**Brushless AC servo motor with resolver, for feed axes**

**Who needs it**
- Machine-tool builders fit it to the feed screws of lathes and milling machines.
- They need a motor that bolts to existing faces and runs on their present 400 V drives.

**Performance**
- 10.5 N m at stall with 5.3 A, 30 N m peak, 2,000 rpm both ways.
- Shaft end carries 700 N radially at mid-length and 200 N axially, either way.
- Bearings last 10,000 h at these loads and full speed.

**Size and mass**
- Body within 130 mm square, 350 mm behind the flange face.
- Connectors no higher than 120 mm above the shaft axis.
- 13 kg at most.

**Must fit**
- IEC 60072 FF115 flange: 95 j6 pilot, 3 mm high; four M8 screws on a 115 mm circle.
- Shaft end 19 k6 x 40 mm, 6 x 6 x 30 mm key, M6 centre thread.
- Optional gearbox adapter: four M4 screws on a 55 mm circle round the shaft.
- M23 power and signal connectors; cables arrive from the shaft side.
- Drive inputs: resolver at 7 V, 10 kHz; 24 V contact that opens when the winding is too hot.

**Environment**
- Coolant, oil and chips; IP65.
- 40 °C surroundings, no fan and no liquid cooling.

**Service**
- Shaft seal changed from outside, with the motor closed.
- Connectors replaced without cutting a wire.

**Business**
- 2,000 a year.
- Works cost €400 at most. Tooling must pay back at this volume.

## Design

## What the feed axis asks

Three demands shape the motor: torque without forced cooling, a side load ahead of the flange, and coolant at every joint.

Stations below are millimetres behind the flange face. The 700 N acts at station -20. The bearing centres are at 26.5 and 208, so the front bearing carries 700 x 228 / 181.5 = 879 N and the rear one 179 N.

## Where the main choices fall

| Choice | Taken | Alternative | Why it loses |
|---|---|---|---|
| Iron length | 110 mm | 73 mm, same winding | 10.5 N m needs 7.7 A; the limit is 5.3 A |
| Body | extruded barrel between two shields | one cast barrel | 1° of draft over 168 mm leaves 2.9 mm a side to machine away |
| Fixed bearing | front | rear | at 130 °C the shaft end draws in by about 0.25 mm as aluminium outgrows steel |
| Magnets | samarium-cobalt | neodymium | cheaper, but loses about 13% of its flux at 140 °C, against about 5%, and resists peak current less when hot |
| Front shield | sand casting | pressure die casting | thick flange and webs invite porosity, and the bolt pockets would need four slides, dear at 2,000 a year |

## Torque from 5.3 A

The rotor has six poles and the stator 18 slots. Each phase has six coils of 29 turns, 174 in series. I estimate 1.93 mWb per pole. The torque constant is then 1.5 x 3 x 174 x 0.00193 x √2 x 0.96 = 2.05 N m per ampere, so 5.3 A gives 10.9 N m. That is 4% over on a guessed flux, which may fall 5% hot; if it does, the iron must grow. The 0.96 is the price of turning three magnet rings by a third of a slot pitch each, which smooths the cogging.

Line voltage at 2,000 rpm comes to about 248 V, which leaves room below 400 V. At the peak the teeth begin to saturate. I expect about 16 A for 30 N m, still to be tested.

Heat is the harder limit. With an estimated 1.65 ohm per phase, stall costs 3 x 5.3² x 1.65 = 139 W cold and about 200 W at 140 °C. The body must shed this by itself, so I design its fits for a housing at 130 °C.

## Holding the stator in a hot aluminium barrel

The stack is 104.2 mm across and its seat 104, an interference of 0.20 mm. With the housing at 130 °C and the stack at 140 °C, expansion takes 0.118 mm. Tolerances can take another 0.068, which leaves about 0.014 mm. With the 3.9 mm wall inside the corner channels and friction of 0.15, that still holds about 190 N m against 30. But a stack 10 K cooler loses 0.012 mm of this, and cold, the tightest fit nears the barrel's yield. Fit and creep must be worked out, or a pin added.

Four M5 tie screws clamp shields and housing. At 3 kN each, friction at the joint holds 4 x 3,000 x 0.15 x 0.0525 = 94 N m against 30. Heating to 130 °C adds about 4 kN per screw, which makes 7,000 / 14.2 = 490 MPa in the thread. Class 8.8 (640) bears that, but the cold tightening must stay modest.

## Rotor and bearings

The magnets are bonded to the core and wrapped in 0.3 mm of glass tape. At 2,000 rpm they pull outward with about 560 N in all, only 2.7 MPa in the tape. Aluminium end plates carry the tape's edges, and stainless rings cover them. The air gap is 30 - 29.34 = 0.66 mm.

A sealed 6205 locates the shaft in front, between a shoulder and a circlip inside, and the shield and a screwed retainer outside. A sealed 6204 floats behind against a 129 N wave spring. With 329 N of thrust, the front bearing's equivalent load is about 1.1 kN. Against a 14 kN rating that gives about 17,000 h of fatigue life at full speed.

The shaft is weakest at the drive keyway, where 15.5 mm remains. Side load and peak torque together give about 77 MPa; doubled for the notch, 154 against C45's fatigue limit of roughly 250.

## Keeping coolant out

- Both shield spigots carry a 2 mm O-ring in a 1.5 mm gap, squeezed by 25%.
- Connector O-rings are squeezed by 20%, and the cover's foam by 35% on solid stops.
- Copper washers seal the tie screws.
- The shaft seal lies flush with the hub. A 45 mm mouth, 2 mm deep, lets a puller grip it.
- The seal runs at 2.6 m/s on a ground track, not yet hardened.

## Resolver, sockets and leads

The frameless resolver has three pole pairs, matching the motor. It sits in the rear shield's hub, turns to zero and is clamped by three cleats. A thermal switch lies on the rear end winding.

Two bought M23 angled sockets stand on a plate over the rear shield and face the shaft. The plate ends at station 290, so this plate, not the resolver, sets the rear length. Leads pass through plastic bushes to latching headers and plugs. The earth lead has its own lug and screw on the rear shield.

## Pieces at 2,000 a year

| Pieces | Material | Process and what it asks |
|---|---|---|
| Front shield | A356 | sand-cast with four cores; 2 mm stock on turned faces |
| Housing | 6063-T6 | extruded and sawn; constant section, three seats bored in one chucking |
| Rear shield, cover | A380 | die-cast; draft and near-net ribs |
| Connector plate | 6061-T6 | milled from flat bar |
| Laminations | M400-50A, 0.5 mm | stamped and coated; 220 of each |
| Shaft | C45 | turned, keyways milled, seats ground |
| End plates; band rings | 6061-T6; 304 | turned |
| Slot liners, wedges | PET laminate | die-cut, hot formed |
| Lead bushes | PA6-GF30 | moulded |
| Gasket; nameplate | foam; PET | die-cut |
| Retainer; cleats | S355 | laser-cut; stamped |
| Tie screws | 23MnB4 | headed, rolled, hardened |

Magnets, bearings, seals, resolver, sockets, plugs and wire are bought.

## Building it round strong magnets

1. Bond the stator stack, line and wind it, tape the end turns of two phases, and impregnate.
2. Heat the housing to 170 °C and drop the stack onto its shoulder.
3. Fit the front bearing and retainer while no magnet is near.
4. Build the rotor, draw it into the front bearing, and fit circlip and seal.
5. Guide the rotor into the stator on a fixture.
6. Add the rear shield and tighten the tie screws crosswise.
7. Fit the prewired sockets and the resolver, latch the plugs, set zero, and close the cover.

For service, the rear cover gives access to the plugs. The sockets then lift off with their plate.

## Check against the brief

| Target | Verdict |
|---|---|
| 10.5 N m at 5.3 A | 10.9 N m calculated, not shown hot; continuous heat to be tested |
| 30 N m peak | saturation at 16 A to be worked out, then tested |
| 2,000 rpm both ways | 248 V at no load; under load to be tested |
| 700 N and 200 N on the shaft | shaft and bearings hold by calculation; the whole path through the shield to be tested |
| 10,000 h | about 17,000 h fatigue life; hot grease life not shown: grease to be named and its hours worked out |
| 130 mm square, 350 mm long | met: just over 115 mm with the nameplate; 310 mm |
| 120 mm above axis | met: 106 mm |
| 13 kg | met: 11.7 kg |
| Flange, shaft end, adapter holes | met: 95 j6 x 3, four M8 on 115; 19 k6 x 40, key 6 x 6 x 30, M6; four M4 on 55 |
| M23 connectors, cables from the shaft side | met: both sockets face it |
| Resolver and temperature inputs | resolver met: 7 V, 10 kHz; 24 V switch not shown: at 140 °C it may open at stall, and it feels phase W alone; setting and number to be worked out |
| IP65 | to be tested; every motor has a leak-test port |
| 40 °C, no fan | not shown: 200 W from 0.16 m² at 130 °C nears the limit in still air; winding temperature to be worked out, then tested |
| Seal and connector service | met: 45 mm mouth round the seal; latching plugs |
| €400, tooling payback | not costed; served by the extrusion, the sand-cast shield and bought connectors; prices, labour and tooling to be added up |

Some weak spots stay open. Shrinking closes the rear spigot seat by an estimated 0.03 mm, so the tie screws may have to draw that shield home; its spigot must be turned smaller. The unhardened track will wear sooner than a hardened one, and needs 55 HRC in dirt. The rear shield's hub is a thick place in a die casting, to be cored out, and both shields keep some sharp inside corners, to be rounded. The bush has a weld line, to be moved by its gate. The flange's square edge needs deburring by hand until it has a chamfer.

design.py (build123d, millimetres) builds the pieces and their assembly, and ends with product, the parts list, where each made piece names the folder of its shop programs. Its other words: bodies: what moves as one, the first standing still; joins: how the copies of a body hold; joints: a tree, each at 0 in the pose drawn; cables: drawn only; order: each copy with the way it comes from, and how far; show: about six seconds of the product at work; stands: false if it is held, hung or bolted down; mounted: what a wall, door or bench holds; in_place: wound, tied or threaded where it sits; yearly: how many are made in a year; spec: the ratings, loads, sizes and flows of such a product; drives: what moves each axis; tools: tool points with their payload; tolerances: datums, sizes and fits that matter, by piece. Part 1 of 2:

FILE: design.py
"""Brushless AC servo motor, 115 frame: six poles, 10.5 N m at 5.3 A, 2000 rpm, with resolver."""

from functools import cache
from math import cos, radians, sin, tan

from build123d import *


# Pieces on the motor's axis have z along it, toward the rear, and y up. A name that ends in _AT is a distance behind the flange face.

# Frame
FRAME, CORNER_R = 115, 14
HALF = FRAME / 2
FRONT_L, HOUSING_L, LENGTH = 54, 168, 310
REAR_AT = FRONT_L + HOUSING_L
SIDES, DIAGONALS = (0, 90, 180, 270), (45, 135, 225, 315)
STOCK, SAND_STOCK = 0.5, 2  # on the machined faces of die and sand castings
LEAD_IN = 0.5
PITCH = {3: 0.5, 4: 0.7, 5: 0.8, 6: 1, 12: 1}
CLEARANCE = {3: 3.4, 4: 4.5, 5: 5.5}  # ISO 273
SINK = 2.28  # a countersink's diameter, in screw diameters

# Flange: IEC 60072 FF115, pilot 95 j6, slots for M8
PILOT_D, PILOT_H, BOLT_CIRCLE, SLOT_W = 95, 3, 115, 9
FLANGE_T, FLANGE_TIPS = 9, 95.5
NECK_R, POCKET_AT, SHOULDER_R, COLLAR_AT = 47.7, 35, 68.5, 45
RECESS_D, RECESS_AT, HUB_D, HUB_AT = 86, 12, 62, 5
SEAL_MOUTH_D, SEAL_MOUTH_L = 45, 2
HUB_BORE = 36  # passes the spread circlip, and the sleeve that backs the bearing's inner ring
HUB_HOLE_R, HUB_THREAD_L, HUB_SINK_D = 27.5, 6, 5
BOSS_D, BOSS_AT, PLUG_AT, PLUG_D = 7, 8.5, 42, 13.5
WEB_T = 4.5

# Housing and its joints
GROOVES, GROOVE_W, GROOVE_DEPTH = (28.5, 39.5), 5, 3
PROFILE_BORE, CHANNEL = 102, (28, 51)
SEAT_D, SEAT_L, SPIGOT_D, SPIGOT_L, SPIGOT_BORE = 105, 7, 104.97, 6, 97  # the spigots centre the shields
RING_BORE, RING_CORD, RING_GROOVE_D, RING_GROOVE_W, RING_LAND = 101, 2, 102, 2.7, 1.5  # the ring is stretched into its groove
RING_LEAD_IN, RING_LEAD_IN_L = 0.7, 1.3  # the seat's mouth is wider than the ring
TIE, TIE_L, TIE_THREAD_L, TIE_PAD, TIE_WASHER_T = 45, 190, 12.5, 10, 1
TIE_SHANK_D, TIE_ROLLED_L, TIE_HEAD = 4.5, 20, (8.5, 5, 0.4, 4, 3)  # head: diameter, height, chamfer, key, its depth
DOWEL, DOWEL_D, DOWEL_L, DOWEL_HOLE_L, DOWEL_PRESS_D, DOWEL_CLEAR_D = (20, -54), 3, 10, 5.5, 2.98, 3.3  # a dowel only clocks its shield

# Stator: 18 slots of 58 wires, 0.95 bare and 1.02 enamelled (47.4 mm2). A phase is six coils of 29 turns, two in each of its slots
STACK_AT, STACK_L, SHEET_T = 76, 110, 0.5
SHEETS = round(STACK_L / SHEET_T)
STACK_SEAT_D, STATOR_D, STATOR_LIMIT, STATOR_BORE = 104, 104.2, 0.05, 60
SLOTS, TOOTH_W, SLOT_MOUTH, SLOT_TOP_R, SLOT_END_R = 18, 5, 2.5, 31.2, 40.5
SLOT_PITCH = 360 / SLOTS
NOTCHES, NOTCH_D = 6, 2.5  # for the stacking pins, and for the fixture that clocks the stack to the housing's dowel
LINER_T, CUFF, SLOT_PLAY = 0.3, 3, 0.05  # liners and wedges slide in with this play, which the varnish fills
LINED, LINER_TOP_R = SLOT_PLAY + LINER_T, SLOT_TOP_R + SLOT_PLAY
WEDGE_T, WEDGE_END_R = 0.3, 37  # the wedge's legs lap 3 inside the liner
WEDGE_CENTRE_R = (LINER_TOP_R - TOOTH_W / 2 - LINED) / (1 - sin(radians(SLOT_PITCH / 2)))  # its round back meets the top of the slot
LINER_L = STACK_L + 2 * CUFF
# End turns, by radii and heights over the stack. A riser has 79 mm2 for its 58 wires, a band 44 mm2 or more for its 29: 60% full at most
FOOT_R, FOOT_H, RISER_R, RISER_ARC, BAND_EDGE = (31.3, 45.2), 6, (32.3, 39.3), 18, 2
PHASES = {"U": {"slot": 40, "band": (40, 47.5), "tier": (6.7, 13.2)},
          "V": {"slot": 80, "band": (40, 45), "tier": (13.9, 23.4)},
          "W": {"slot": 0, "band": (36.5, 45), "tier": (23.8, 29.4)}}  # slot: the angle at which the phase starts
PHASE_TAPE_T, PHASE_TAPE_ARC = 0.3, 0.6
LEAD_R, PHASE_LEAD_D, LINK_D, FINE_LEAD_D = 34.2, 2.4, 1.6, 1
STAR_SPREAD = 3  # degrees to either side, for the two links that meet on the end of U
SWITCH, SWITCH_R, SWITCH_ANGLE = (6, 12, 3.5), 41, 150

# Rotor
POLES, MAGNET_RINGS, MAGNET_ARC, MAGNET_T, BOND = 6, 3, 52, 3.5, 0.04
CORE_OD, CORE_BORE, TAB_W, TAB_H, TAB_R = 51, 28, 5.9, 2, 0.4
POLE_PITCH = 360 / POLES
MAGNET_R = CORE_OD / 2 + BOND + MAGNET_T
MAGNET_L, MAGNET_PITCH = 36.3, STACK_L / MAGNET_RINGS  # a row leaves 1.1 to the epoxy, for a stack 0.5 short and magnets 0.1 long
PLATE_T, PLATE_BORE, LIP_D, LIP_BORE, LIP_L = 4, 27.88, 55.8, 50, 4
TAPE_T, BAND_RING_T, BAND_RING_L, BAND_RING_BORE = 0.3, 1, 4, 52
BAND_RING_SEAT_R = LIP_D / 2 + TAPE_T + BOND

# Shaft: end 19 k6 x 40 to IEC 60072, key DIN 6885 A 6 x 6 x 30, centre hole DIN 332 M6
END_D, END_L, END_THREAD_L, END_SINK_D = 19.01, 40, 16, 9.5
KEY_W, KEY_L, KEY_FIT, KEYWAY_DEPTH, TAB_FLOOR_R = 6, 30, 0.02, 3.5, 11.7  # the keyways are P9
COLLAR_D, CORE_SEAT_D, REAR_COLLAR_D, NECK_D = 32, 27.94, 26, 18
TRACK_D, TRACK_END_AT = 24.9, 14  # the seal's track, h11, which the bearing passes without touching
RESOLVER_KEY, RESOLVER_KEY_AT, RESOLVER_KEYWAY_DEPTH = (4, 12), 233, 2.5  # DIN 6885 A 4 x 4 x 12
SHAFT_END_AT, NUT_THREAD, RELIEF_AT, RELIEF_D, RELIEF_W = 265, 12, 246, 10.4, 2.5

# Bearings and seal: bore, outside, width
FRONT_BEARING, FRONT_BEARING_AT = (25, 52, 15), 19  # 6205
REAR_BEARING, REAR_BEARING_AT = (20, 47, 14), 201  # 6204
JOURNAL_FIT, FLOAT_FIT = 0.01, 0.02  # k5 on the shaft, H7 in the shields
LIP_SEAL, SEAL_CASE_BORE, SEAL_CASE_T, LIP_SEAL_PRESS = (25, 40, 7), 28, 0.8, 0.1  # DIN 3760; its steel face lies flush with the hub
CLIP_T, CLIP_GROOVE_D, CLIP_GROOVE_W = 1.2, 23.9, 1.3  # DIN 471 25
RETAINER_AT = FRONT_BEARING_AT + FRONT_BEARING[2]
HUB_END_AT = RETAINER_AT - 0.15  # the bearing stands proud, so that the retainer nips the narrowest ring too
RETAINER_T, RETAINER_BORE, RETAINER_D, RETAINER_R, RETAINER_THREAD_L, ABUTMENT_D = 3, 45, 79, 33.5, 10.5, 46
SPRING_ROOM, SPRING_T, SPRING_D, WAVES = 2, 0.46, (39.2, 46.8), 4
SPRING_AT = REAR_BEARING_AT + REAR_BEARING[2]

# Rear shield, from its joint face
COVER_T, GASKET_T, GASKET_GAP, STOP_D = 4, 2, 1.3, 6.4  # the stops leave the foam squeezed by 35%
REAR_L = LENGTH - COVER_T - GASKET_GAP - REAR_AT
OUTER_DRAFT, INNER_DRAFT, RIM_W, BULKHEAD_T = 0.55, 0.65, 3.5, 4
RIM = FRAME - 2 * REAR_L * tan(radians(OUTER_DRAFT))
RIM_R = CORNER_R - (FRAME - RIM) / 2
RIB, RIB_D, GASKET_TAB_D, COVER_THREAD_L = (35, 50.5), 7.5, 12.6, 8.5
REAR_HUB_D, REAR_HUB_BORE, RESOLVER_HUB_D = 55, 40, 59
RESOLVER, RESOLVER_AT, RESOLVER_GAP_D = (15, 52, 26), 223, 32
RESOLVER_SEAT_D, SPANNER_R, SPANNER_HOLE, TERMINAL, TERMINAL_R = RESOLVER[0] - 0.02, 22, (3, 4), (7, 9, 2), 21.5
CLEAT_AT = RESOLVER_AT + RESOLVER[2]
CLEAT_ANGLES, CLEAT_R, CLEAT_T, CLEAT_W, CLEAT_CORNER, CLEAT_SPAN = (0, 120, 240), 31, 3, 10, 2, (23.5, 38)
HEEL_R, HEEL_H, CLEAT_THREAD_L, CLEAT_WASHER_T = 35, 0.5, 7.5, 0.4
EARTH_R, EARTH_ANGLE, EARTH_THREAD_L, LUG_T, LUG_REACH, LUG_H, LOCK_WASHER_T = 32, 310, 8, 0.8, 7.5, 8, 0.5
WINDOW_R, WINDOW_W, WINDOWS = 38.5, 12, ((40, 42), (145, 10))  # first angle and arc
LABEL, LABEL_R, LABEL_AT = (76, 43, 0.2), 1, 266

# Connector plate and sockets: M23 x 1 angled receptacles, flange holes 19.8 apart
PAD_W, PAD_L, PAD_T, PAD_R, PAD_AT, PAD_TOP = 80, 60, 7, 2, 260, 63.5
PAD_SEAT, PAD_MARGIN = PAD_TOP - PAD_T, 1
PAD_SCREW_PITCH, PAD_THREAD_L, LEAD_HOLE_D = (72, 48), 6, 16  # a 6 mm driver passes the sockets
BUSH_BORE, BUSH_D, BUSH_UP, BUSH_DOWN, BUSH_FLANGE_T, BUSH_DRAFT = 13.6, 15.7, 9, 5.5, 1, 0.1
BUSH_PRESS_D, BUSH_PRESS_TOP, BUSH_FLOOR_T, BUSH_WINDOW = 16.08, 3.5, 1.2, 9.5
SOCKET_X, SOCKET_AT, SOCKET_FLANGE, SOCKET_FLANGE_T, SOCKET_HOLES, ELBOW_W = 21.5, 262, 25.5, 2.5, 19.8, 21
POWER = {"x": SOCKET_X, "height": 42.5, "axis": 27, "barrel": 30, "insert": (12, 28), "pin": (2, 3, 20)}
SIGNAL = {"x": -SOCKET_X, "height": 30.5, "axis": 19.5, "barrel": 18, "insert": (7, 16), "pin": (1, 2.5, 13)}
BARREL_D, BARREL_BORE, BARREL_NECK_D, BARREL_NECK_L, THROAT_D = 23, 19, 16, 4, 14.5
SHELL_RING, SHELL_GROOVE_W, THREAD_SHARE = (21, 1.5), 2, 0.55
CHAMBER_PLAY, EARTH_SPRING = 0.6, (2, 0.4, 14, 19)  # the spring: width, thickness, from and to
SOCKET_RING, GLAND_D, GLAND_DEPTH = (17, 1.5), 21, 1.2

# Latching connectors inside the rear shield. A header passes the 16 hole in the wall, a plug the window in the bulkhead
HEADER_W, HEADER_UP, SHROUD_W, SHROUD_L, NOSE_L, PLUG_BODY_L, PLUG_PLAY, ROW = 9.4, 9.5, 11.4, 8, 7, 5, 0.1, 2.1
BARB, BARB_Z, LATCH_W, LATCH_T, KEY_CORNER = 0.5, -5, 2, 0.8, 1
PORTS = {"Stator": (0, 9.4), "Resolver": (1.8, 5.8), "Switch": (-3.3, 2.8)}  # middle and width
HEADER_Y = PAD_SEAT - BUSH_DOWN


def polar(radius, angle):
    return radius * cos(radians(angle)), radius * sin(radians(angle))


def corners(x, y):
    return [(x, y), (-x, y), (-x, -y), (x, -y)]


POWER_PINS = [(0, 0), *(polar(5.5, 18 + 72 * k) for k in range(5))]
SIGNAL_PINS = [*(polar(2.5, 90 + 120 * k) for k in range(3)), *(polar(6, 10 + 40 * k) for k in range(9))]
PAD_SCREWS = corners(PAD_SCREW_PITCH[0] / 2, PAD_SCREW_PITCH[1] / 2)
SOCKET_SCREWS = [(side * SOCKET_X + x, SOCKET_AT - PAD_AT + y) for side in (-1, 1) for x, y in corners(SOCKET_HOLES / 2, SOCKET_HOLES / 2)]
LEAD_HOLES = [(side * SOCKET_X, SOCKET_AT - PAD_AT) for side in (-1, 1)]


def outline(points, plane=Plane.XZ):
    """A polygon, by default of (radius, z); a third number rounds that corner."""
    with BuildSketch(plane) as sketch:
        Polygon(*[p[:2] for p in points], align=None)
        for radius in sorted({p[2] for p in points if len(p) == 3}):
            rounded = [Vector(p[:2]) for p in points if p[2:] == (radius,)]
            fillet([v for v in sketch.vertices() if any((Vector(v) - p).length < 0.001 for p in rounded)], radius)
    return sketch.sketch


def annulus(bore, outside, start, end, angle=0, edge=0):
    """The section of a ring, to be revolved from that angle."""
    points = [(bore / 2, start), (outside / 2, start), (outside / 2, end), (bore / 2, end)]
    return outline([(*p, edge) for p in points] if edge else points, radial(angle))


def radial(angle):
    return Plane.XZ.rotated((0, 0, angle))


def drill_depth(size, thread_length):
    return thread_length + 2.5 * PITCH[size]


@cache
def tapped_hole(size, length):
    """A blind tapped hole from z = 0 down, with its tap drill."""
    core, deep = (size - PITCH[size]) / 2, drill_depth(size, length)
    with BuildPart() as hole:
        revolve(outline([(0, 0), (size / 2, 0), (size / 2, -length), (core, -length), (core, -deep), (0, -deep - core * tan(radians(20)))]), Axis.Z)
    return hole.part


@cache
def dowel_hole(depth):
    """Drilled to that depth from z = 0 down."""
    r = DOWEL_CLEAR_D / 2
    with BuildPart() as hole:
        revolve(outline([(0, 0), (r, 0), (r, -depth), (0, -depth - r * tan(radians(20)))]), Axis.Z)
    return hole.part


@cache
def countersunk_hole(size, depth):
    """Clearance and seat for an ISO 10642 screw, from z = 0 down."""
    bore, head = CLEARANCE[size] / 2, SINK * size / 2
    with BuildPart() as hole:
        revolve(outline([(0, 0), (head, 0), (bore, bore - head), (bore, -depth), (0, -depth)]), Axis.Z)
    return hole.part


def spigot_profile(face, way):
    """A shield's spigot from its joint face to its tip, with the O-ring's groove, as (radius, z)."""
    r, root = SPIGOT_D / 2, RING_GROOVE_D / 2
    steps = [(r, 0), (r, RING_LAND), (root, RING_LAND), (root, RING_LAND + RING_GROOVE_W), (r, RING_LAND + RING_GROOVE_W), (r, SPIGOT_L - LEAD_IN), (r - LEAD_IN, SPIGOT_L)]
    return [(x, face + way * z) for x, z in steps]


# ---- Frame ----

@cache
def front_shield_casting():
    """Too thick at the flange and webs to be die-cast. Four sand cores form the outside, in place of a gravity die's slides"""
    face, back, tip, floor = -SAND_STOCK, FRONT_L + SAND_STOCK, FRONT_L + SPIGOT_L + SAND_STOCK, RECESS_AT + WEB_T
    hub_end, seat_r = HUB_END_AT + SAND_STOCK, FRONT_BEARING[1] / 2 - SAND_STOCK
    with BuildPart() as casting:
        with BuildSketch(Plane.XY.offset(face)):
            Rectangle(FRAME, FLANGE_TIPS)
            Rectangle(FLANGE_TIPS, FRAME)
        extrude(amount=FLANGE_T + 4 - face)
        with BuildSketch(Plane.XY.offset(FLANGE_T + 4)):
            RectangleRounded(FRAME, FRAME, CORNER_R)
        extrude(amount=back - FLANGE_T - 4)
        # Pockets for the mounting bolts
        pocket = [(85, FLANGE_T - 0.6), (NECK_R, FLANGE_T + 0.2, 1.5), (NECK_R, POCKET_AT - 5, 2), (57, POCKET_AT - 0.3, 6),
                  (SHOULDER_R, POCKET_AT + 0.3, 1.5), (SHOULDER_R, COLLAR_AT - 0.2, 1.5), (85, COLLAR_AT + 0.3)]
        for angle in DIAGONALS:
            extrude(outline(pocket, radial(angle)), HALF, both=True, mode=Mode.SUBTRACT)
        # Pilot, spigot and the recess round the hub
        revolve(outline([(0, face), (PILOT_D / 2 + SAND_STOCK + 0.2, face), (PILOT_D / 2 + SAND_STOCK, face - PILOT_H), (0, face - PILOT_H)]), Axis.Z)
        revolve(outline([(0, back), (SEAT_D / 2 + SAND_STOCK + 0.3, back), (SEAT_D / 2 + SAND_STOCK, tip), (0, tip)]), Axis.Z)
        revolve(outline([(0, face - PILOT_H), (RECESS_D / 2, face - PILOT_H), (RECESS_D / 2 - 0.6, RECESS_AT, 3), (HUB_D / 2 + 0.3, RECESS_AT, 2),
                         (HUB_D / 2, HUB_AT - SAND_STOCK), (0, HUB_AT - SAND_STOCK)]), Axis.Z, mode=Mode.SUBTRACT)
        with BuildSketch(Plane.XY.offset(RECESS_AT + 1)):
            with PolarLocations(RETAINER_R, 4):
                Circle(BOSS_D / 2)
        extrude(amount=BOSS_AT - RECESS_AT - 1, taper=5)
        # Room for the end winding, round the bearing hub with its bosses and ribs
        with BuildPart(mode=Mode.SUBTRACT):
            revolve(outline([(0, FRONT_BEARING_AT + SAND_STOCK), (seat_r - 0.6, FRONT_BEARING_AT + SAND_STOCK, 3), (seat_r, hub_end), (HUB_D / 2 - 0.5, hub_end),
                             (HUB_D / 2 + 0.2, floor, 3), (SPIGOT_BORE / 2 - 1.3, floor, 3), (SPIGOT_BORE / 2, tip), (0, tip)]), Axis.Z)
            for angle in DIAGONALS:
                extrude(outline([(NECK_R - 5, floor - 1), (NECK_R - 4.3, POCKET_AT - 2, 3), (52, POCKET_AT + 4), (52, floor - 1)], radial(angle)), 30, both=True, mode=Mode.SUBTRACT)
        with BuildSketch(Plane.XY.offset(floor - 1)):
            with PolarLocations(RETAINER_R, 4):
                Circle(5.2)
        extrude(amount=hub_end - floor + 1, taper=2)
        with BuildSketch(Plane.XY.offset(floor - 1)):
            with PolarLocations(43, 4):
                Rectangle(16, 6)
        extrude(amount=11, taper=3)
    return casting.part


def front_bore_profile():
    """The bearing's seat, from the hub's end forward."""
    seat, step = (FRONT_BEARING[1] + FLOAT_FIT) / 2, FRONT_BEARING_AT - 3
    return [(seat + LEAD_IN, HUB_END_AT), (seat, HUB_END_AT - LEAD_IN), (seat, FRONT_BEARING_AT), (ABUTMENT_D / 2, FRONT_BEARING_AT), (ABUTMENT_D / 2, step),
            (HUB_BORE / 2, step), (HUB_BORE / 2, HUB_AT - SAND_STOCK - 1)]


def seal_seat_profile():
    """From the hub's face backward: a mouth in which a puller grips the seal, and its seat."""
    seat, mouth, floor = LIP_SEAL[1] / 2, HUB_AT + SEAL_MOUTH_L, HUB_AT + LIP_SEAL[2]
    return [(HUB_D / 2 + 2, HUB_AT), (SEAL_MOUTH_D / 2, HUB_AT), (SEAL_MOUTH_D / 2, mouth), (seat + 0.3, mouth), (seat, mouth + 0.8), (seat, floor), (HUB_BORE / 2 - 0.5, floor)]


def pilot_profile():
    return [(PILOT_D / 2 - LEAD_IN, -PILOT_H), (PILOT_D / 2, LEAD_IN - PILOT_H), (PILOT_D / 2, 0)]


def make_front_shield():
    with BuildPart() as shield:
        add(front_shield_casting())
        # Turned: flange face, pilot, hub face, spigot and seats
        revolve(outline([(40, -8), (40, -PILOT_H), *pilot_profile(), (85, 0), (85, -8)]), Axis.Z, mode=Mode.SUBTRACT)
        revolve(outline([(0, 0), (HUB_D / 2 + 2, 0), *seal_seat_profile(), (0, HUB_AT + LIP_SEAL[2])]), Axis.Z, mode=Mode.SUBTRACT)
        revolve(outline([(85, FRONT_L), *spigot_profile(FRONT_L, 1), (45, FRONT_L + SPIGOT_L), (45, FRONT_L + 10), (85, FRONT_L + 10)]), Axis.Z, mode=Mode.SUBTRACT)
        revolve(outline([(0, HUB_END_AT + 3), (40, HUB_END_AT + 3), (40, HUB_END_AT), *front_bore_profile(), (0, HUB_AT - SAND_STOCK - 1)]), Axis.Z, mode=Mode.SUBTRACT)
        # Bolt slots
        with BuildSketch():
            with PolarLocations(BOLT_CIRCLE / 2 + 12, 4, 45):
                SlotCenterToCenter(24, SLOT_W)
        extrude(amount=FLANGE_T + 2, mode=Mode.SUBTRACT)
        # Holes for a gearbox adapter
        with Locations(*[Location((*polar(HUB_HOLE_R, angle), HUB_AT), (180, 0, 0)) for angle in DIAGONALS]):
            add(tapped_hole(4, HUB_THREAD_L), mode=Mode.SUBTRACT)
            Cone(0, HUB_SINK_D / 2, HUB_SINK_D / 2, align=(Align.CENTER, Align.CENTER, Align.MAX), mode=Mode.SUBTRACT)
        # Holes for the retainer, the tie screws and the dowel
        with Locations(*[(*polar(RETAINER_R, angle), HUB_END_AT) for angle in SIDES]):
            add(tapped_hole(4, RETAINER_THREAD_L), mode=Mode.SUBTRACT)
        with Locations(*[(x, y, FRONT_L) for x, y in corners(TIE, TIE)]):
            add(tapped_hole(5, TIE_THREAD_L), mode=Mode.SUBTRACT)
        with Locations((*DOWEL, FRONT_L)):
            add(dowel_hole(DOWEL_HOLE_L), mode=Mode.SUBTRACT)
        # Leak-test port
        with Locations(Location((0, HALF, PLUG_AT), (-90, 0, 0))):
            Cylinder(3, 12, align=(Align.CENTER, Align.CENTER, Align.MAX), mode=Mode.SUBTRACT)
            Cone(0, PLUG_D / 2, PLUG_D / 2, align=(Align.CENTER, Align.CENTER, Align.MAX), mode=Mode.SUBTRACT)
    return shield.part


def housing_outline():
    """The extruded profile's outside, as (x, y, corner radius)."""
    side = [(HALF, -HALF, CORNER_R)]
    for middle in sorted(way * g for g in GROOVES for way in (-1, 1)):
        low, high = middle - GROOVE_W / 2, middle + GROOVE_W / 2
        side += [(HALF, low, 0.4), (HALF - GROOVE_DEPTH, low, 0.8), (HALF - GROOVE_DEPTH, high, 0.8), (HALF, high, 0.4)]
    return [p for quarter in four_times(side) for p in quarter]


def housing_channels():
    """The hollow corners that the tie screws pass through."""
    near, far = CHANNEL
    return four_times([(far, near, 2), (far, far, 8), (near, far, 2)])


def four_times(points):
    return [points := [(-y, x, r) for x, y, r in points] for _ in range(4)]


def seat_profile(face, way):
    """The seat of a spigot, with a lead-in for its O-ring."""
    return [(SEAT_D / 2 + RING_LEAD_IN, face), (SEAT_D / 2, face + way * RING_LEAD_IN_L), (SEAT_D / 2, face + way * SEAT_L)]


def stack_seat_profile():
    """From the rear face to the stack's shoulder. The spigot's seat runs on as far as the stack, and guides it into its own."""
    shoulder = STACK_AT - FRONT_L
    return [*seat_profile(HOUSING_L, -1)[:2], (SEAT_D / 2, shoulder + STACK_L + 1.5), (STACK_SEAT_D / 2, shoulder + STACK_L), (STACK_SEAT_D / 2, shoulder), (PROFILE_BORE / 2, shoulder)]


def make_housing():
    with BuildPart() as housing:
        with BuildSketch():
            add(outline(housing_outline(), Plane.XY))
            for channel in housing_channels():
                add(outline(channel, Plane.XY), mode=Mode.SUBTRACT)
        extrude(amount=HOUSING_L)
        revolve(outline([(0, 0), *seat_profile(0, 1), (PROFILE_BORE / 2, SEAT_L), *stack_seat_profile()[::-1], (0, HOUSING_L)]), Axis.Z, mode=Mode.SUBTRACT)
        with Locations((*DOWEL, 0), (*DOWEL, HOUSING_L)):
            Cylinder(DOWEL_PRESS_D / 2, 2 * DOWEL_HOLE_L, mode=Mode.SUBTRACT)
    return housing.part


def chamber_sketch(rib_d, plane=Plane.XY):
    """The rear shield's opening, with the four ribs that take the screws."""
    inside = RIM - 2 * RIM_W
    with BuildSketch(plane) as sketch:
        RectangleRounded(inside, inside, RIM_R - RIM_W)
        with Locations(*corners(RIB[0], RIB[1] + 5)):
            SlotCenterToCenter(10, rib_d, rotation=90, mode=Mode.SUBTRACT)
        fillet([v for v in sketch.vertices() if abs(abs(v.Y) - inside / 2) < 0.001 and abs(abs(v.X) - RIB[0]) < rib_d / 2 + 0.001], 2)
    return sketch.sketch


@cache
def rear_shield_casting():
    """A deep cup, drawn from its rear end; the shaft hole is closed by the gate."""
    face, tip, rim = -STOCK, -SPIGOT_L - STOCK, REAR_L + STOCK
    nose, spring, ledge, hub_end = REAR_BEARING_AT - REAR_AT - STOCK, SPRING_AT + SPRING_ROOM - REAR_AT - STOCK, RESOLVER_AT - REAR_AT + STOCK, CLEAT_AT - REAR_AT + STOCK
    bearing_r, resolver_r = REAR_BEARING[1] / 2 - STOCK, RESOLVER[1] / 2 - STOCK
    with BuildPart() as casting:
        with BuildSketch(Plane.XY.offset(face)):
            RectangleRounded(FRAME, FRAME, CORNER_R)
        extrude(amount=rim - face, taper=OUTER_DRAFT)
        with BuildPart(mode=Mode.SUBTRACT) as chamber:
            extrude(chamber_sketch(RIB_D, Plane.XY.offset(rim)), BULKHEAD_T - rim, taper=INNER_DRAFT)
            fillet(chamber.edges().group_by(Axis.Z)[0], 0.8)
        # Spigot, bearing hub and resolver hub
        revolve(outline([(SPIGOT_BORE / 2 - 0.3, face), (SEAT_D / 2 + 0.6, face), (SEAT_D / 2 + 0.3, tip), (SPIGOT_BORE / 2, tip)]), Axis.Z)
        revolve(outline([(0, nose), (REAR_HUB_D / 2, nose), (REAR_HUB_D / 2 + 0.5, face - 0.8), (REAR_HUB_D / 2 + 1.3, face), (RESOLVER_HUB_D / 2 + 1.3, BULKHEAD_T),
                         (RESOLVER_HUB_D / 2 + 0.5, BULKHEAD_T + 0.8), (RESOLVER_HUB_D / 2, hub_end), (0, hub_end)]), Axis.Z)
        with BuildSketch(Plane.XY.offset(BULKHEAD_T - 1)):
            with PolarLocations(CLEAT_R + 0.5, len(CLEAT_ANGLES)):
                RectangleRounded(14, 7.4, 3)
            with Locations(polar(EARTH_R, EARTH_ANGLE)):
                Circle(4.6)
        extrude(amount=hub_end - BULKHEAD_T + 1, taper=1.2)
        revolve(outline([(0, nose), (bearing_r + 0.1, nose), (bearing_r - 0.6, spring, 0.8), (0, spring)]), Axis.Z, mode=Mode.SUBTRACT)
        revolve(outline([(0, hub_end), (resolver_r + 0.1, hub_end), (resolver_r - 0.8, ledge, 0.8), (REAR_HUB_BORE / 2 - 0.5, ledge), (REAR_HUB_BORE / 2 - 1, spring + 3), (0, spring + 3)]), Axis.Z, mode=Mode.SUBTRACT)
        # Pads for the tie screws and windows for the leads
        pad = [(RIB[0], TIE - 5.7, 3), (HALF - 3, TIE - 5.7), (HALF - 3, TIE + 2), (TIE + 2, HALF - 3), (RIB[0], HALF - 3)]
        with BuildSketch(Plane.XY.offset(BULKHEAD_T - 1)):
            add(outline(pad, Plane.XY))
            mirror(about=Plane.XZ)
            mirror(about=Plane.YZ)
            with Locations((DOWEL[0], DOWEL[1] + 1.5)):
                Circle(3.5)
        extrude(amount=TIE_PAD - BULKHEAD_T + 1, dir=(0, 0, 1), taper=4)
        with BuildSketch(Plane.XY.offset(face)):
            with Locations(*corners(TIE, TIE)):
                Circle(4)
            with Locations(*corners(*RIB)):
                Circle(2.2)
        extrude(amount=TIE_PAD - BULKHEAD_T - face, taper=4, mode=Mode.SUBTRACT)
        for start, arc in WINDOWS:
            with BuildSketch(Plane.XY.offset(BULKHEAD_T)):
                with BuildLine(mode=Mode.PRIVATE):
                    path = CenterArc((0, 0), WINDOW_R, start, arc)
                SlotArc(path, WINDOW_W)
            extrude(amount=face - BULKHEAD_T, taper=5, mode=Mode.SUBTRACT)
    return casting.part


def rear_bore_profile():
    """The seat in which the rear bearing floats, from the hub's nose backward."""
    seat, nose, floor = (REAR_BEARING[1] + FLOAT_FIT) / 2, REAR_BEARING_AT - REAR_AT, SPRING_AT + SPRING_ROOM - REAR_AT
    return [(seat + LEAD_IN, nose), (seat, nose + LEAD_IN), (seat, floor), (REAR_HUB_BORE / 2, floor), (REAR_HUB_BORE / 2, RESOLVER_AT - REAR_AT + 1)]


def resolver_seat_profile():
    seat, mouth = (RESOLVER[1] + FLOAT_FIT) / 2, CLEAT_AT - REAR_AT - HEEL_H
    return [(seat + LEAD_IN, mouth), (seat, mouth - LEAD_IN), (seat, RESOLVER_AT - REAR_AT)]


def make_rear_shield():
    nose, heel = REAR_BEARING_AT - REAR_AT, CLEAT_AT - REAR_AT
    with BuildPart() as shield:
        add(rear_shield_casting())
        # Turned: joint face, spigot, seats, the heels of the cleats and the rim
        revolve(outline([(85, 0), *spigot_profile(0, -1), (45, -SPIGOT_L), (45, -10), (85, -10)]), Axis.Z, mode=Mode.SUBTRACT)
        revolve(outline([(0, nose - 1), (31, nose - 1), (31, nose), *rear_bore_profile(), (0, RESOLVER_AT - REAR_AT + 1)]), Axis.Z, mode=Mode.SUBTRACT)
        revolve(outline([(0, heel + 1), (40, heel + 1), (40, heel), (HEEL_R, heel), (HEEL_R, heel - HEEL_H), *resolver_seat_profile(), (0, RESOLVER_AT - REAR_AT)]), Axis.Z, mode=Mode.SUBTRACT)
        revolve(annulus(0, 170, REAR_L, REAR_L + 1), Axis.Z, mode=Mode.SUBTRACT)
        with Locations((*polar(EARTH_R, EARTH_ANGLE), heel - HEEL_H)):
            Cylinder(7, 2, align=(Align.CENTER, Align.CENTER, Align.MIN), mode=Mode.SUBTRACT)
            add(tapped_hole(4, EARTH_THREAD_L), mode=Mode.SUBTRACT)
        with Locations(*[(*polar(CLEAT_R, angle), heel - HEEL_H) for angle in CLEAT_ANGLES]):
            add(tapped_hole(3, CLEAT_THREAD_L), mode=Mode.SUBTRACT)
        with Locations(*[(x, y, REAR_L) for x, y in corners(*RIB)]):
            add(tapped_hole(4, COVER_THREAD_L), mode=Mode.SUBTRACT)
        with BuildSketch():
            with Locations(*corners(TIE, TIE)):
                Circle(CLEARANCE[5] / 2)
        extrude(amount=TIE_PAD, mode=Mode.SUBTRACT)
        with Locations(Location((*DOWEL, 0), (180, 0, 0))):
            add(dowel_hole(DOWEL_HOLE_L), mode=Mode.SUBTRACT)
        # Seat of the connector plate
        top = Plane((0, PAD_SEAT, PAD_AT - REAR_AT), x_dir=(-1, 0, 0), z_dir=(0, 1, 0))
        with BuildSketch(top):
            RectangleRounded(PAD_W + 2 * PAD_MARGIN, PAD_L + 2 * PAD_MARGIN, PAD_R + PAD_MARGIN)
        extrude(amount=2, mode=Mode.SUBTRACT)
        with BuildSketch(top):
            with Locations(*LEAD_HOLES):
                Circle(LEAD_HOLE_D / 2)
        extrude(amount=-12, mode=Mode.SUBTRACT)
        with Locations(*[top.location * Pos(x, y) for x, y in PAD_SCREWS]):
            add(tapped_hole(3, PAD_THREAD_L), mode=Mode.SUBTRACT)
    return shield.part


def make_rear_cover():
    with BuildPart() as cover:
        with BuildSketch():
            RectangleRounded(RIM, RIM, RIM_R)
        extrude(amount=COVER_T, taper=3)
        fillet(cover.edges().group_by(Axis.Z)[-1], 2)
        # Hollow inside the gasket's land, and four lips that centre it in the rim
        with BuildSketch():
            RectangleRounded(88, 84, 8)
        extrude(amount=1.5, taper=20, mode=Mode.SUBTRACT)
        with BuildSketch():
            with PolarLocations(RIM / 2 - RIM_W - 1.8, 4):
                RectangleRounded(3, 40, 1)
        extrude(amount=-3, taper=6)
        # Stops that seat on the shield's ribs
        with BuildSketch():
            with Locations(*corners(*RIB)):
                Circle(STOP_D / 2)
        extrude(amount=-GASKET_GAP)
        with Locations(*[(x, y, COVER_T) for x, y in corners(*RIB)]):
            add(countersunk_hole(4, COVER_T + GASKET_GAP), mode=Mode.SUBTRACT)
    return cover.part


def make_cover_gasket():
    with BuildPart() as gasket:
        with BuildSketch():
            RectangleRounded(RIM, RIM, RIM_R)
            add(chamber_sketch(GASKET_TAB_D), mode=Mode.SUBTRACT)
            with Locations(*corners(*RIB)):
                Circle(STOP_D / 2, mode=Mode.SUBTRACT)
        extrude(amount=GASKET_T)
    return gasket.part


def make_connector_plate():
    with BuildPart() as plate:
        with BuildSketch():
            RectangleRounded(PAD_W, PAD_L, PAD_R)
            with Locations(*LEAD_HOLES):
                Circle(LEAD_HOLE_D / 2, mode=Mode.SUBTRACT)
            with Locations(*SOCKET_SCREWS):
                Circle(3 / 2, mode=Mode.SUBTRACT)
        extrude(amount=PAD_T)
        with Locations(*[(x, y, PAD_T) for x, y in PAD_SCREWS]):
            add(countersunk_hole(3, PAD_T), mode=Mode.SUBTRACT)
        # Glands of the O-rings underneath
        with BuildSketch():
            with Locations(*LEAD_HOLES):
                Circle(GLAND_D / 2)
        extrude(amount=GLAND_DEPTH, mode=Mode.SUBTRACT)
    return plate.part


def make_lead_bush():
    """Keeps the leads off the metal's edges and carries a header in its floor. It is pressed into the plate, and its flange backs the O-ring."""
    bore, wall, flange, press, floor = BUSH_BORE / 2, BUSH_D / 2, SOCKET_RING[0] / 2, BUSH_PRESS_D / 2, BUSH_FLOOR_T - BUSH_DOWN
    with BuildPart() as bush:
        revolve(outline([(0, -BUSH_DOWN), (wall - BUSH_DRAFT, -BUSH_DOWN), (wall, 0), (flange, 0), (flange, BUSH_FLANGE_T), (press, BUSH_FLANGE_T), (press, BUSH_PRESS_TOP),
                         (wall, BUSH_PRESS_TOP + 1), (wall - BUSH_DRAFT, BUSH_UP), (bore + BUSH_DRAFT, BUSH_UP), (bore - BUSH_DRAFT, floor, 0.5), (0, floor)]), Axis.Z)
        with BuildSketch(Plane.XY.offset(floor)):
            RectangleRounded(BUSH_WINDOW, BUSH_WINDOW, 1)
        extrude(amount=-BUSH_FLOOR_T, mode=Mode.SUBTRACT)
    return bush.part


def make_nameplate():
    with BuildPart() as label:
        with BuildSketch():
            RectangleRounded(*LABEL[:2], LABEL_R)
        extrude(amount=LABEL[2])
    return label.part


# ---- Stator ----

def slot_half_width(radius, inset=0):
    half = radians(SLOT_PITCH / 2)
    return radius * tan(half) - (TOOTH_W / 2 + inset) / cos(half)


def slot_sketch(start, inset):
    """A round-ended slot between parallel teeth, along +x from the radius start."""
    end_r = slot_half_width(SLOT_END_R, inset) * cos(radians(SLOT_PITCH / 2))
    x, y = polar(end_r, 90 + SLOT_PITCH / 2)
    near = slot_half_width(start, inset)
    with BuildSketch() as slot:
        with BuildLine():
            Polyline((SLOT_END_R + x, y), (start, near), (start, -near), (SLOT_END_R + x, -y))
            ThreePointArc((SLOT_END_R + x, -y), (SLOT_END_R + end_r, 0), (SLOT_END_R + x, y))
        make_face()
    return slot.sketch


def make_stator_lamination():
    slot = slot_sketch(SLOT_TOP_R, 0)
    with BuildPart() as sheet:
        with BuildSketch():
            Circle(STATOR_D / 2)
            Circle(STATOR_BORE / 2, mode=Mode.SUBTRACT)
            with PolarLocations(0, SLOTS):
                add(slot, mode=Mode.SUBTRACT)
            with PolarLocations(STATOR_BORE / 2, SLOTS):
                Rectangle(4, SLOT_MOUTH, mode=Mode.SUBTRACT)
            with PolarLocations(STATOR_D / 2, NOTCHES, SLOT_PITCH / 2):
                Circle(NOTCH_D / 2, mode=Mode.SUBTRACT)
        extrude(amount=SHEET_T)
    return sheet.part


def make_slot_liner():
    """Runs up under the tooth tips."""
    with BuildPart() as liner:
        with BuildSketch(Plane.XY.offset(-CUFF)):
            add(slot_sketch(LINER_TOP_R, SLOT_PLAY))
            add(slot_sketch(LINER_TOP_R - 1, LINED), mode=Mode.SUBTRACT)
        extrude(amount=LINER_L)
    return liner.part


def wedge_sketch(inset, end):
    """A round back between the liner's legs, as far as the radius end, less inset all round."""
    back_r, far = WEDGE_CENTRE_R - LINER_TOP_R - inset, slot_half_width(end, LINED + inset)
    x, y = polar(back_r, 90 + SLOT_PITCH / 2)
    with BuildSketch() as wedge:
        with BuildLine():
            Polyline((WEDGE_CENTRE_R + x, y), (end, far), (end, -far), (WEDGE_CENTRE_R + x, -y))
            ThreePointArc((WEDGE_CENTRE_R + x, -y), (WEDGE_CENTRE_R - back_r, 0), (WEDGE_CENTRE_R + x, y))
        make_face()
    return wedge.sketch


def make_slot_wedge():
    """A U that closes the slot inside the liner's legs."""
    with BuildPart() as wedge:
        with BuildSketch(Plane.XY.offset(-CUFF)):
            add(wedge_sketch(0, WEDGE_END_R))
            add(wedge_sketch(WEDGE_T, WEDGE_END_R + 1), mode=Mode.SUBTRACT)
        extrude(amount=LINER_L)
    return wedge.part


@cache
def coil_sides():
    """A phase's wires in its six slots."""
    with BuildSketch() as bundle:
        add(slot_sketch(WEDGE_END_R, LINED))
        add(wedge_sketch(WEDGE_T, WEDGE_END_R + 1))
    with BuildPart() as sides:
        with BuildSketch(Plane.XY.offset(-CUFF - 1)):
            with PolarLocations(0, POLES):
                add(bundle.sketch)
        extrude(amount=LINER_L + 2)
    return sides.part


@cache
def end_turns(phase, way, taped=False):
    """At the rear end (way 1) or the front (-1). Each slot's wires rise inside the lower tiers, and part left and right into the band."""
    (inside, outside), (low, high) = PHASES[phase]["band"], PHASES[phase]["tier"]
    t, arc = PHASE_TAPE_T * taped, RISER_ARC + 2 * PHASE_TAPE_ARC * taped
    middle, sole = (inside + outside) / 2, CUFF + PHASE_TAPE_T - t
    waist = [(FOOT_R[1] + t, FOOT_H + t), (RISER_R[1] + t, FOOT_H + t), (RISER_R[1] + t, low - t), (middle, low - t)] if low > FOOT_H + 1 else [(FOOT_R[1] + t, low + BAND_EDGE)]
    knee = [(FOOT_R[0] - t, sole), (FOOT_R[1] + t, sole), *waist, (middle, high + t), (RISER_R[0] - t, high + t, 1 + t), (RISER_R[0] - t, FOOT_H)]
    face = STACK_L * (way > 0)
    with BuildPart() as head:
        revolve(annulus(2 * (inside - t), 2 * (outside + t), face + way * (low - t), face + way * (high + t), edge=BAND_EDGE + t), Axis.Z)
        for k in range(POLES):
            revolve(outline([(r, face + way * z, *edge) for r, z, *edge in knee], radial(k * POLE_PITCH - arc / 2)), Axis.Z, arc)
    return head.part


def winding(phase):
    """Six coils in series, of alternate sense, from the slot at 0 round to the slot one pole before it."""
    with BuildPart() as coils:
        add(coil_sides())
        for way in (-1, 1):
            add(end_turns(phase, way))
    return coils.part


def make_winding_u():
    return winding("U")


def make_winding_v():
    return winding("V")


def make_winding_w():
    return winding("W")


def phase_tape(phase, way):
    """Wraps a phase's end turns all round, down to the liners' cuffs. With U and V wrapped, tape lies between any two phases."""
    links = (-STAR_SPREAD, STAR_SPREAD) if phase == "U" else (0,)
    with BuildPart() as tape:
        add(end_turns(phase, way, True))
        add(end_turns(phase, way), mode=Mode.SUBTRACT)
        add(coil_sides(), mode=Mode.SUBTRACT)
        if way > 0:  # it is wound round the lead and the star links
            with BuildSketch(Plane.XY.offset(STACK_L + PHASES[phase]["tier"][1])):
                with Locations(polar(LEAD_R, 0)):
                    Circle(PHASE_LEAD_D / 2 + 0.05)
                with Locations(*[polar(LEAD_R, side - POLE_PITCH) for side in links]):
                    Circle(LINK_D / 2 + 0.05)
            extrude(amount=0.6, both=True, mode=Mode.SUBTRACT)
    return tape.part


def make_thermal_switch():
    with BuildPart() as switch:
        with BuildSketch():
            RectangleRounded(*SWITCH[:2], 2)
        extrude(amount=SWITCH[2])
    return switch.part


# ---- Rotor ----

def shaft_front_profile():
    """From the drive end to the collar, as (radius, z)."""
    end, track, journal, collar = END_D / 2, TRACK_D / 2, (FRONT_BEARING[0] + JOURNAL_FIT) / 2, COLLAR_D / 2
    return [(end - 1, -END_L), (end, 1 - END_L), (end, 0, 0.6), (track - 0.8, 0), (track, 2), (track, TRACK_END_AT), (journal, TRACK_END_AT + LEAD_IN),
            (journal, RETAINER_AT), (collar - LEAD_IN, RETAINER_AT), (collar, RETAINER_AT + LEAD_IN)]


def shaft_rear_profile():
    """From the resolver end to the collar."""
    steps = [(NUT_THREAD, SHAFT_END_AT, 0.8), (RESOLVER_SEAT_D, RELIEF_AT, LEAD_IN), (NECK_D, RESOLVER_AT, 0.3), (REAR_BEARING[0] + JOURNAL_FIT, SPRING_AT + 1, LEAD_IN),
             (REAR_COLLAR_D, REAR_BEARING_AT, LEAD_IN), (CORE_SEAT_D, STACK_AT + STACK_L + PLATE_T + 1.5, LEAD_IN), (COLLAR_D, STACK_AT - PLATE_T, 0.3)]
    points = []
    for diameter, z, edge in steps:
        points += [(points[-1][0], z)] if points else []
        points += [(diameter / 2 - edge, z), (diameter / 2, z - edge)]
    return points


def make_shaft():
    with BuildPart() as shaft:
        revolve(outline([(0, -END_L), *shaft_front_profile(), *shaft_rear_profile()[::-1], (0, SHAFT_END_AT)]), Axis.Z)
        revolve(annulus(CLIP_GROOVE_D, COLLAR_D, FRONT_BEARING_AT - CLIP_GROOVE_W, FRONT_BEARING_AT), Axis.Z, mode=Mode.SUBTRACT)
        revolve(annulus(RELIEF_D, NECK_D, RELIEF_AT, RELIEF_AT + RELIEF_W), Axis.Z, mode=Mode.SUBTRACT)
        with Locations(Location((0, 0, -END_L), (180, 0, 0))):
            add(tapped_hole(6, END_THREAD_L), mode=Mode.SUBTRACT)
            Cone(0, END_SINK_D / 2, END_SINK_D / 2 / tan(radians(30)), align=(Align.CENTER, Align.CENTER, Align.MAX), mode=Mode.SUBTRACT)
        # Keyways in one line, for the drive key, the tabs of the rotor sheets and the resolver
        with BuildSketch(Plane.YZ.offset(END_D / 2 - KEYWAY_DEPTH)):
            with Locations((0, -END_L / 2)):
                SlotOverall(KEY_L, KEY_W - KEY_FIT, rotation=90)
        extrude(amount=KEY_W, mode=Mode.SUBTRACT)
        with BuildSketch(Plane.YZ.offset(TAB_FLOOR_R)):
            with Locations((0, (STACK_AT + REAR_BEARING_AT) / 2)):
                SlotCenterToCenter(REAR_BEARING_AT - STACK_AT, KEY_W, rotation=90)
        extrude(amount=KEY_W, mode=Mode.SUBTRACT)
        with BuildSketch(Plane.YZ.offset(RESOLVER_SEAT_D / 2 - RESOLVER_KEYWAY_DEPTH)):
            with Locations((0, RESOLVER_KEY_AT)):
                SlotOverall(RESOLVER_KEY[1], RESOLVER_KEY[0] - KEY_FIT, rotation=90)
        extrude(amount=RESOLVER_KEY[0], mode=Mode.SUBTRACT)
    return shaft.part


def make_rotor_lamination():
    with BuildPart() as sheet:
        with BuildSketch():
            Circle(CORE_OD / 2)
            Circle(CORE_BORE / 2, mode=Mode.SUBTRACT)
            with Locations((CORE_BORE / 2, 0)):
                RectangleRounded(2 * TAB_H, TAB_W, TAB_R)
        extrude(amount=SHEET_T)
    return sheet.part


def make_end_plate():
    """Locates the magnets, takes the band's edge on its lip and is drilled to balance the rotor."""
    bore = PLATE_BORE / 2
    with BuildPart() as plate:
        revolve(outline([(bore + 0.3, 0), (MAGNET_R, 0), (MAGNET_R, PLATE_T - 2), (LIP_D / 2, PLATE_T), (LIP_D / 2, PLATE_T + LIP_L), (LIP_BORE / 2, PLATE_T + LIP_L),
                         (LIP_BORE / 2, PLATE_T), (bore + 0.3, PLATE_T), (bore, PLATE_T - 0.3), (bore, 0.3)]), Axis.Z)
    return plate.part


def make_magnet():
    with BuildPart() as magnet:
        revolve(annulus(CORE_OD + 2 * BOND, 2 * MAGNET_R, -MAGNET_L / 2, MAGNET_L / 2, -MAGNET_ARC / 2), Axis.Z, MAGNET_ARC)
    return magnet.part


def make_band():
    edge = [(MAGNET_R, PLATE_T - 2), (LIP_D / 2, PLATE_T), (LIP_D / 2, PLATE_T + LIP_L)]
    inside = [(r, -z) for r, z in edge[::-1]] + [(r, STACK_L + z) for r, z in edge]
    with BuildPart() as band:
        revolve(outline(inside + [(r + TAPE_T, z) for r, z in inside[::-1]]), Axis.Z)
    return band.part


def make_band_ring():
    bore = BAND_RING_SEAT_R
    with BuildPart() as cap:
        revolve(outline([(bore + 0.3, 0), (bore + BAND_RING_T, 0), (bore + BAND_RING_T, BAND_RING_L + BAND_RING_T), (BAND_RING_BORE / 2, BAND_RING_L + BAND_RING_T),
                         (BAND_RING_BORE / 2, BAND_RING_L), (bore, BAND_RING_L), (bore, 0.5)]), Axis.Z)
    return cap.part


def parallel_key(width, length):
    with BuildPart() as key:
        with BuildSketch():
            SlotOverall(length - 0.2, width)
        extrude(amount=width)
    return key.part


# ---- Bearings, seals and resolver ----

def ring(bore, outside, width, edge=0):
    with BuildPart() as part:
        revolve(annulus(bore, outside, 0, width), Axis.Z)
        if edge:
            chamfer(part.edges().filter_by(GeomType.CIRCLE).group_by(SortBy.RADIUS)[-1], edge)
    return part.part


def bearing_rings(bore, outside, width):
    """The inner ring, and the outer ring with its balls and seals."""
    split, pitch = bore + 0.32 * (outside - bore), (bore + outside) / 4
    ball = pitch - split / 2 + 0.8
    with BuildPart() as inner:
        add(ring(bore, split, width))
        with Locations((0, 0, width / 2)):
            Torus(pitch, ball + 0.05, mode=Mode.SUBTRACT)
    with BuildPart() as outer:
        add(ring(split + 0.6, outside, width, 0.3))
        with Locations((0, 0, width / 2)):
            Torus(pitch, ball)
    return inner.part, outer.part


def make_retainer():
    with BuildPart() as retainer:
        with BuildSketch():
            Circle(RETAINER_D / 2)
            Circle(RETAINER_BORE / 2, mode=Mode.SUBTRACT)
            with PolarLocations(RETAINER_R, 4):
                Circle(CLEARANCE[4] / 2, mode=Mode.SUBTRACT)
        extrude(amount=RETAINER_T)
    return retainer.part


def make_circlip():
    with BuildPart() as clip:
        with BuildSketch():
            with Locations((0, -0.6)):
                Circle(CLIP_GROOVE_D / 2 + 2.4)
            with Locations((0, CLIP_GROOVE_D / 2 + 1.6)):
                RectangleRounded(10, 5, 1.5)
            Circle(CLIP_GROOVE_D / 2, mode=Mode.SUBTRACT)
            Rectangle(1.5, 20, align=(Align.CENTER, Align.MIN), mode=Mode.SUBTRACT)
            with Locations((-2.9, CLIP_GROOVE_D / 2 + 1.9), (2.9, CLIP_GROOVE_D / 2 + 1.9)):
                Circle(1, mode=Mode.SUBTRACT)
        extrude(amount=CLIP_T)
    return clip.part

def make_wave_spring():
    """Drawn as it sits, 0.15 into each part that it presses on."""
    rise = (SPRING_ROOM + 0.3 - SPRING_T) / 2

    def wave(diameter, z):
        return Edge.make_spline([Vector(*polar(diameter / 2, a), z + rise * (1 + cos(radians(WAVES * a)))) for a in range(0, 360, 10)], periodic=True, parameters=list(range(37)))

    edges = [wave(SPRING_D[0], -0.15), wave(SPRING_D[1], -0.15), wave(SPRING_D[1], SPRING_T - 0.15), wave(SPRING_D[0], SPRING_T - 0.15)]
    with BuildPart() as spring:
        add(Solid(Shell([Face.make_surface_from_curves(a, b) for a, b in zip(edges, edges[1:] + edges[:1])])).fix())
    return spring.part


def make_seal_case():
    bore, seat, width, t = SEAL_CASE_BORE / 2, (LIP_SEAL[1] + LIP_SEAL_PRESS) / 2, LIP_SEAL[2], SEAL_CASE_T
    with BuildPart() as case:
        revolve(outline([(bore, 0), (seat, 0, 0.7), (seat, width - 0.6), (seat - 0.3, width), (seat - t, width), (seat - t, t), (bore, t)]), Axis.Z)
    return case.part


def make_lip_seal():
    """Bonded into its case. One lip faces out, against coolant and oil, and one faces in."""
    track, width, t = TRACK_D / 2, LIP_SEAL[2], SEAL_CASE_T
    with BuildPart() as seal:
        revolve(outline([(track - 0.15, 0.4), (track + 0.5, 0.4), (track + 1.2, t), (track + 4.5, t), (track + 2.2, 2.4), (track + 2.6, width - 1),
                         (track + 0.8, width - 1), (track - 0.2, width - 2.2), (track + 0.7, 2.2)]), Axis.Z)
    return seal.part


def o_ring(bore, cord):
    with BuildPart() as seal:
        Torus((bore + cord) / 2, cord / 2)
    return seal.part


def make_resolver_rotor():
    with BuildPart() as rotor:
        add(ring(RESOLVER[0], RESOLVER_GAP_D, RESOLVER[2], 1))
        with BuildSketch():
            Rectangle(RESOLVER_SEAT_D / 2 - RESOLVER_KEYWAY_DEPTH + RESOLVER_KEY[0] + 0.3, RESOLVER_KEY[0] + KEY_FIT, align=(Align.MIN, Align.CENTER))
        extrude(amount=RESOLVER[2], mode=Mode.SUBTRACT)
    return rotor.part


def make_resolver_stator():
    """A pin spanner turns it to zero by two holes in its rear face."""
    with BuildPart() as stator:
        add(ring(RESOLVER_GAP_D + 0.8, RESOLVER[1], RESOLVER[2], 0.5))
        with BuildSketch(Plane.XY.offset(RESOLVER[2])):
            with PolarLocations(SPANNER_R, 2, 90):
                Circle(SPANNER_HOLE[0] / 2)
        extrude(amount=-SPANNER_HOLE[1], mode=Mode.SUBTRACT)
    return stator.part


def make_resolver_terminal():
    with BuildPart() as terminal:
        with BuildSketch():
            RectangleRounded(*TERMINAL[:2], 1)
        extrude(amount=TERMINAL[2])
    return terminal.part


def make_cleat():
    toe, heel = CLEAT_SPAN
    with BuildPart() as cleat:
        with BuildSketch():
            with Locations(((toe + heel) / 2 - CLEAT_R, 0)):
                RectangleRounded(heel - toe, CLEAT_W, CLEAT_CORNER)
            Circle(CLEARANCE[3] / 2, mode=Mode.SUBTRACT)
        extrude(amount=CLEAT_T)
    return cleat.part


# ---- Sockets ----

def elbow(socket):
    """Stands on z = 0 and opens toward -y; its corners are fluted for the screws."""
    holes = corners(SOCKET_HOLES / 2, SOCKET_HOLES / 2)
    with BuildPart() as body:
        with BuildSketch():
            RectangleRounded(SOCKET_FLANGE, SOCKET_FLANGE, 2.5)
            with Locations(*holes):
                Circle(3.2 / 2, mode=Mode.SUBTRACT)
        extrude(amount=SOCKET_FLANGE_T)
        with BuildSketch(Plane.XY.offset(SOCKET_FLANGE_T)):
            Rectangle(ELBOW_W, ELBOW_W)
            with Locations(*holes):
                Circle(3.1, mode=Mode.SUBTRACT)
        extrude(amount=socket["height"] - SOCKET_FLANGE_T)
        chamfer(body.edges().group_by(Axis.Z)[-1], 0.5)
        revolve(annulus(0, BARREL_NECK_D, 0, socket["height"] - 2), Axis.Z, mode=Mode.SUBTRACT)
        revolve(annulus(SOCKET_RING[0], GLAND_D, 0, GLAND_DEPTH), Axis.Z, mode=Mode.SUBTRACT)
        with BuildSketch(Plane.XZ.offset(3)):
            with Locations((0, socket["axis"])):
                Circle(BARREL_NECK_D / 2)
        extrude(amount=ELBOW_W / 2, mode=Mode.SUBTRACT)
    return body.part


def shell_groove(socket):
    """How far from its mouth a shell's groove begins."""
    return THREAD_SHARE * socket["barrel"] + 0.5


def barrel(socket):
    """From its mouth at z = 0: the M23 thread, the groove of the ring that brakes the plug's nut, a collar and the spigot that enters the elbow."""
    r, length, floor, root, groove = BARREL_D / 2, socket["barrel"], socket["insert"][1], SHELL_RING[0] / 2, shell_groove(socket)
    with BuildPart() as tube:
        revolve(outline([(BARREL_BORE / 2, 0), (r - 0.8, 0), (r - 0.6, 1.5), (r, 2), (r, groove - 0.5), (root, groove), (root, groove + SHELL_GROOVE_W), (r, groove + SHELL_GROOVE_W),
                         (r, length - 2), (r - 1.2, length), (BARREL_NECK_D / 2, length), (BARREL_NECK_D / 2, length + BARREL_NECK_L), (THROAT_D / 2, length + BARREL_NECK_L),
                         (THROAT_D / 2, floor), (BARREL_BORE / 2, floor)]), Axis.Z)
    return tube.part


def insert(socket, pins):
    """The contact carrier, with a keyed shroud that lines the barrel. Each pin ends deep in a chamber of its own, which only the insulated lead leaves:
    a power pin has 3 of plastic between it and the shell, 8 of path at its tail and 3.9 of air at its tip."""
    (face, back), (diameter, _, tail) = socket["insert"], socket["pin"]
    with BuildPart() as carrier:
        revolve(outline([(0, face), (BARREL_BORE / 2 - 1, face), (BARREL_BORE / 2 - 1, 0.5), (BARREL_BORE / 2, 0.5), (BARREL_BORE / 2, back), (0, back)]), Axis.Z)
        with Locations((0, BARREL_BORE / 2 - 1.2, 1)):
            Box(1.6, 1.4, face, align=(Align.CENTER, Align.CENTER, Align.MIN))
        for start, bore in ((face, diameter), (tail, diameter + CHAMBER_PLAY)):
            with BuildSketch(Plane.XY.offset(start)):
                with Locations(*pins):
                    Circle(bore / 2)
            extrude(amount=back - start, mode=Mode.SUBTRACT)
        if socket is POWER:  # the earth spring's pocket, between the two spare pins
            width, _, start, end = EARTH_SPRING
            with Locations((0, 0, start)):
                Box(width, BARREL_BORE, end - start, align=(Align.CENTER, Align.MAX, Align.MIN), mode=Mode.SUBTRACT)
    return carrier.part


def make_earth_spring():
    """Bonds the shell to the earth pin in the middle; drawn 0.1 into both."""
    width, t, start, end = EARTH_SPRING
    pin, shell = POWER["pin"][0] / 2 - 0.1, BARREL_BORE / 2 + 0.1
    with BuildPart() as spring:
        extrude(outline([(pin, end), (pin, start, 2 * t), (shell, start, 2 * t), (shell, end), (shell - t, end), (shell - t, start + t, t), (pin + t, start + t, t), (pin + t, end)],
                        radial(270)), width / 2 - 0.1, both=True)
    return spring.part


def contact(socket):
    diameter, tip, tail = socket["pin"]
    with BuildPart() as pin:
        revolve(outline([(0, tip), (diameter / 2, tip, 0.4 * diameter), (diameter / 2, tail), (0, tail)]), Axis.Z)
    return pin.part


def port_sketch(port, play=0):
    """A plug's nose, keyed by one cut corner."""
    middle, width = PORTS[port]
    left, right, side = middle - width / 2 - play, middle + width / 2 + play, HEADER_W / 2 + play
    return outline([(left, -side), (right, -side), (right, side - KEY_CORNER), (right - KEY_CORNER, side), (left, side)], Plane.XY)


def header(*ports):
    """A panel socket with its shoulder at z = 0 and its mouth below. Two ears hold it in the bush's floor, and each port has a catch on -y."""
    side, shroud = HEADER_W / 2, SHROUD_W / 2
    ear = [(side - LATCH_T, HEADER_UP - 1), (side, HEADER_UP - 1), (side, BUSH_FLOOR_T + 2), (side + BARB, BUSH_FLOOR_T + 0.3), (side + BARB, BUSH_FLOOR_T), (side - LATCH_T, BUSH_FLOOR_T)]
    with BuildPart() as socket:
        with BuildSketch():
            RectangleRounded(HEADER_W, HEADER_W, 1)
        extrude(amount=HEADER_UP)
        with BuildSketch():
            RectangleRounded(SHROUD_W, SHROUD_W, 1.5)
        extrude(amount=-SHROUD_L)
        with Locations((-side, 0, BUSH_FLOOR_T - 0.3), (side, 0, BUSH_FLOOR_T - 0.3)):
            Box(2 * (LATCH_T + BARB + 0.1), LATCH_W + 0.6, HEADER_UP - BUSH_FLOOR_T - 0.7, align=(Align.CENTER, Align.CENTER, Align.MIN), mode=Mode.SUBTRACT)
        for angle in (0, 180):
            extrude(outline(ear, radial(angle)), LATCH_W / 2, both=True)
        for port in ports:
            with BuildSketch(Plane.XY.offset(-SHROUD_L)):
                add(port_sketch(port, PLUG_PLAY))
            extrude(amount=NOSE_L + PLUG_PLAY, mode=Mode.SUBTRACT)
            extrude(outline([(-shroud, BARB_Z), (-shroud - BARB, BARB_Z), (-shroud, BARB_Z - 1.5)], Plane.YZ.offset(PORTS[port][0])), LATCH_W / 2, both=True)
    return socket.part


def plug(port):
    """In its header's coordinates. Its latch hooks over the catch."""
    (middle, width), heel = PORTS[port], -SHROUD_L - PLUG_BODY_L
    hook, arm = -SHROUD_W / 2, -SHROUD_W / 2 - BARB - PLUG_PLAY
    latch = [(0, heel), (arm - LATCH_T, heel), (arm - LATCH_T, BARB_Z + 2), (arm, BARB_Z + 2), (hook, BARB_Z + 0.4), (hook, BARB_Z), (arm, BARB_Z), (arm, heel + 1), (0, heel + 1)]
    with BuildPart() as body:
        with BuildSketch(Plane.XY.offset(heel)):
            with Locations((middle, 0)):
                Rectangle(width, HEADER_W + 0.8)
        extrude(amount=PLUG_BODY_L)
        with BuildSketch(Plane.XY.offset(-SHROUD_L)):
            add(port_sketch(port))
        extrude(amount=NOSE_L)
        chamfer(body.edges().group_by(Axis.Z)[-1], 0.3)
        extrude(outline(latch, Plane.YZ.offset(middle)), LATCH_W / 2, both=True)
    return body.part


def make_earth_lug():
    with BuildPart() as lug:
        with BuildSketch():
            Circle(4)
            with Locations((LUG_REACH / 2, 0)):
                SlotCenterToCenter(LUG_REACH, 4)
            Circle(4.3 / 2, mode=Mode.SUBTRACT)
        extrude(amount=LUG_T)
        with Locations((LUG_REACH, 0)):
            Cylinder(1.8, LUG_H, align=(Align.CENTER, Align.CENTER, Align.MIN))
    return lug.part


# ---- Fasteners ----

def shank(size, length):
    return [(0, -length), (0.38 * size, -length), (size / 2, 0.12 * size - length)]
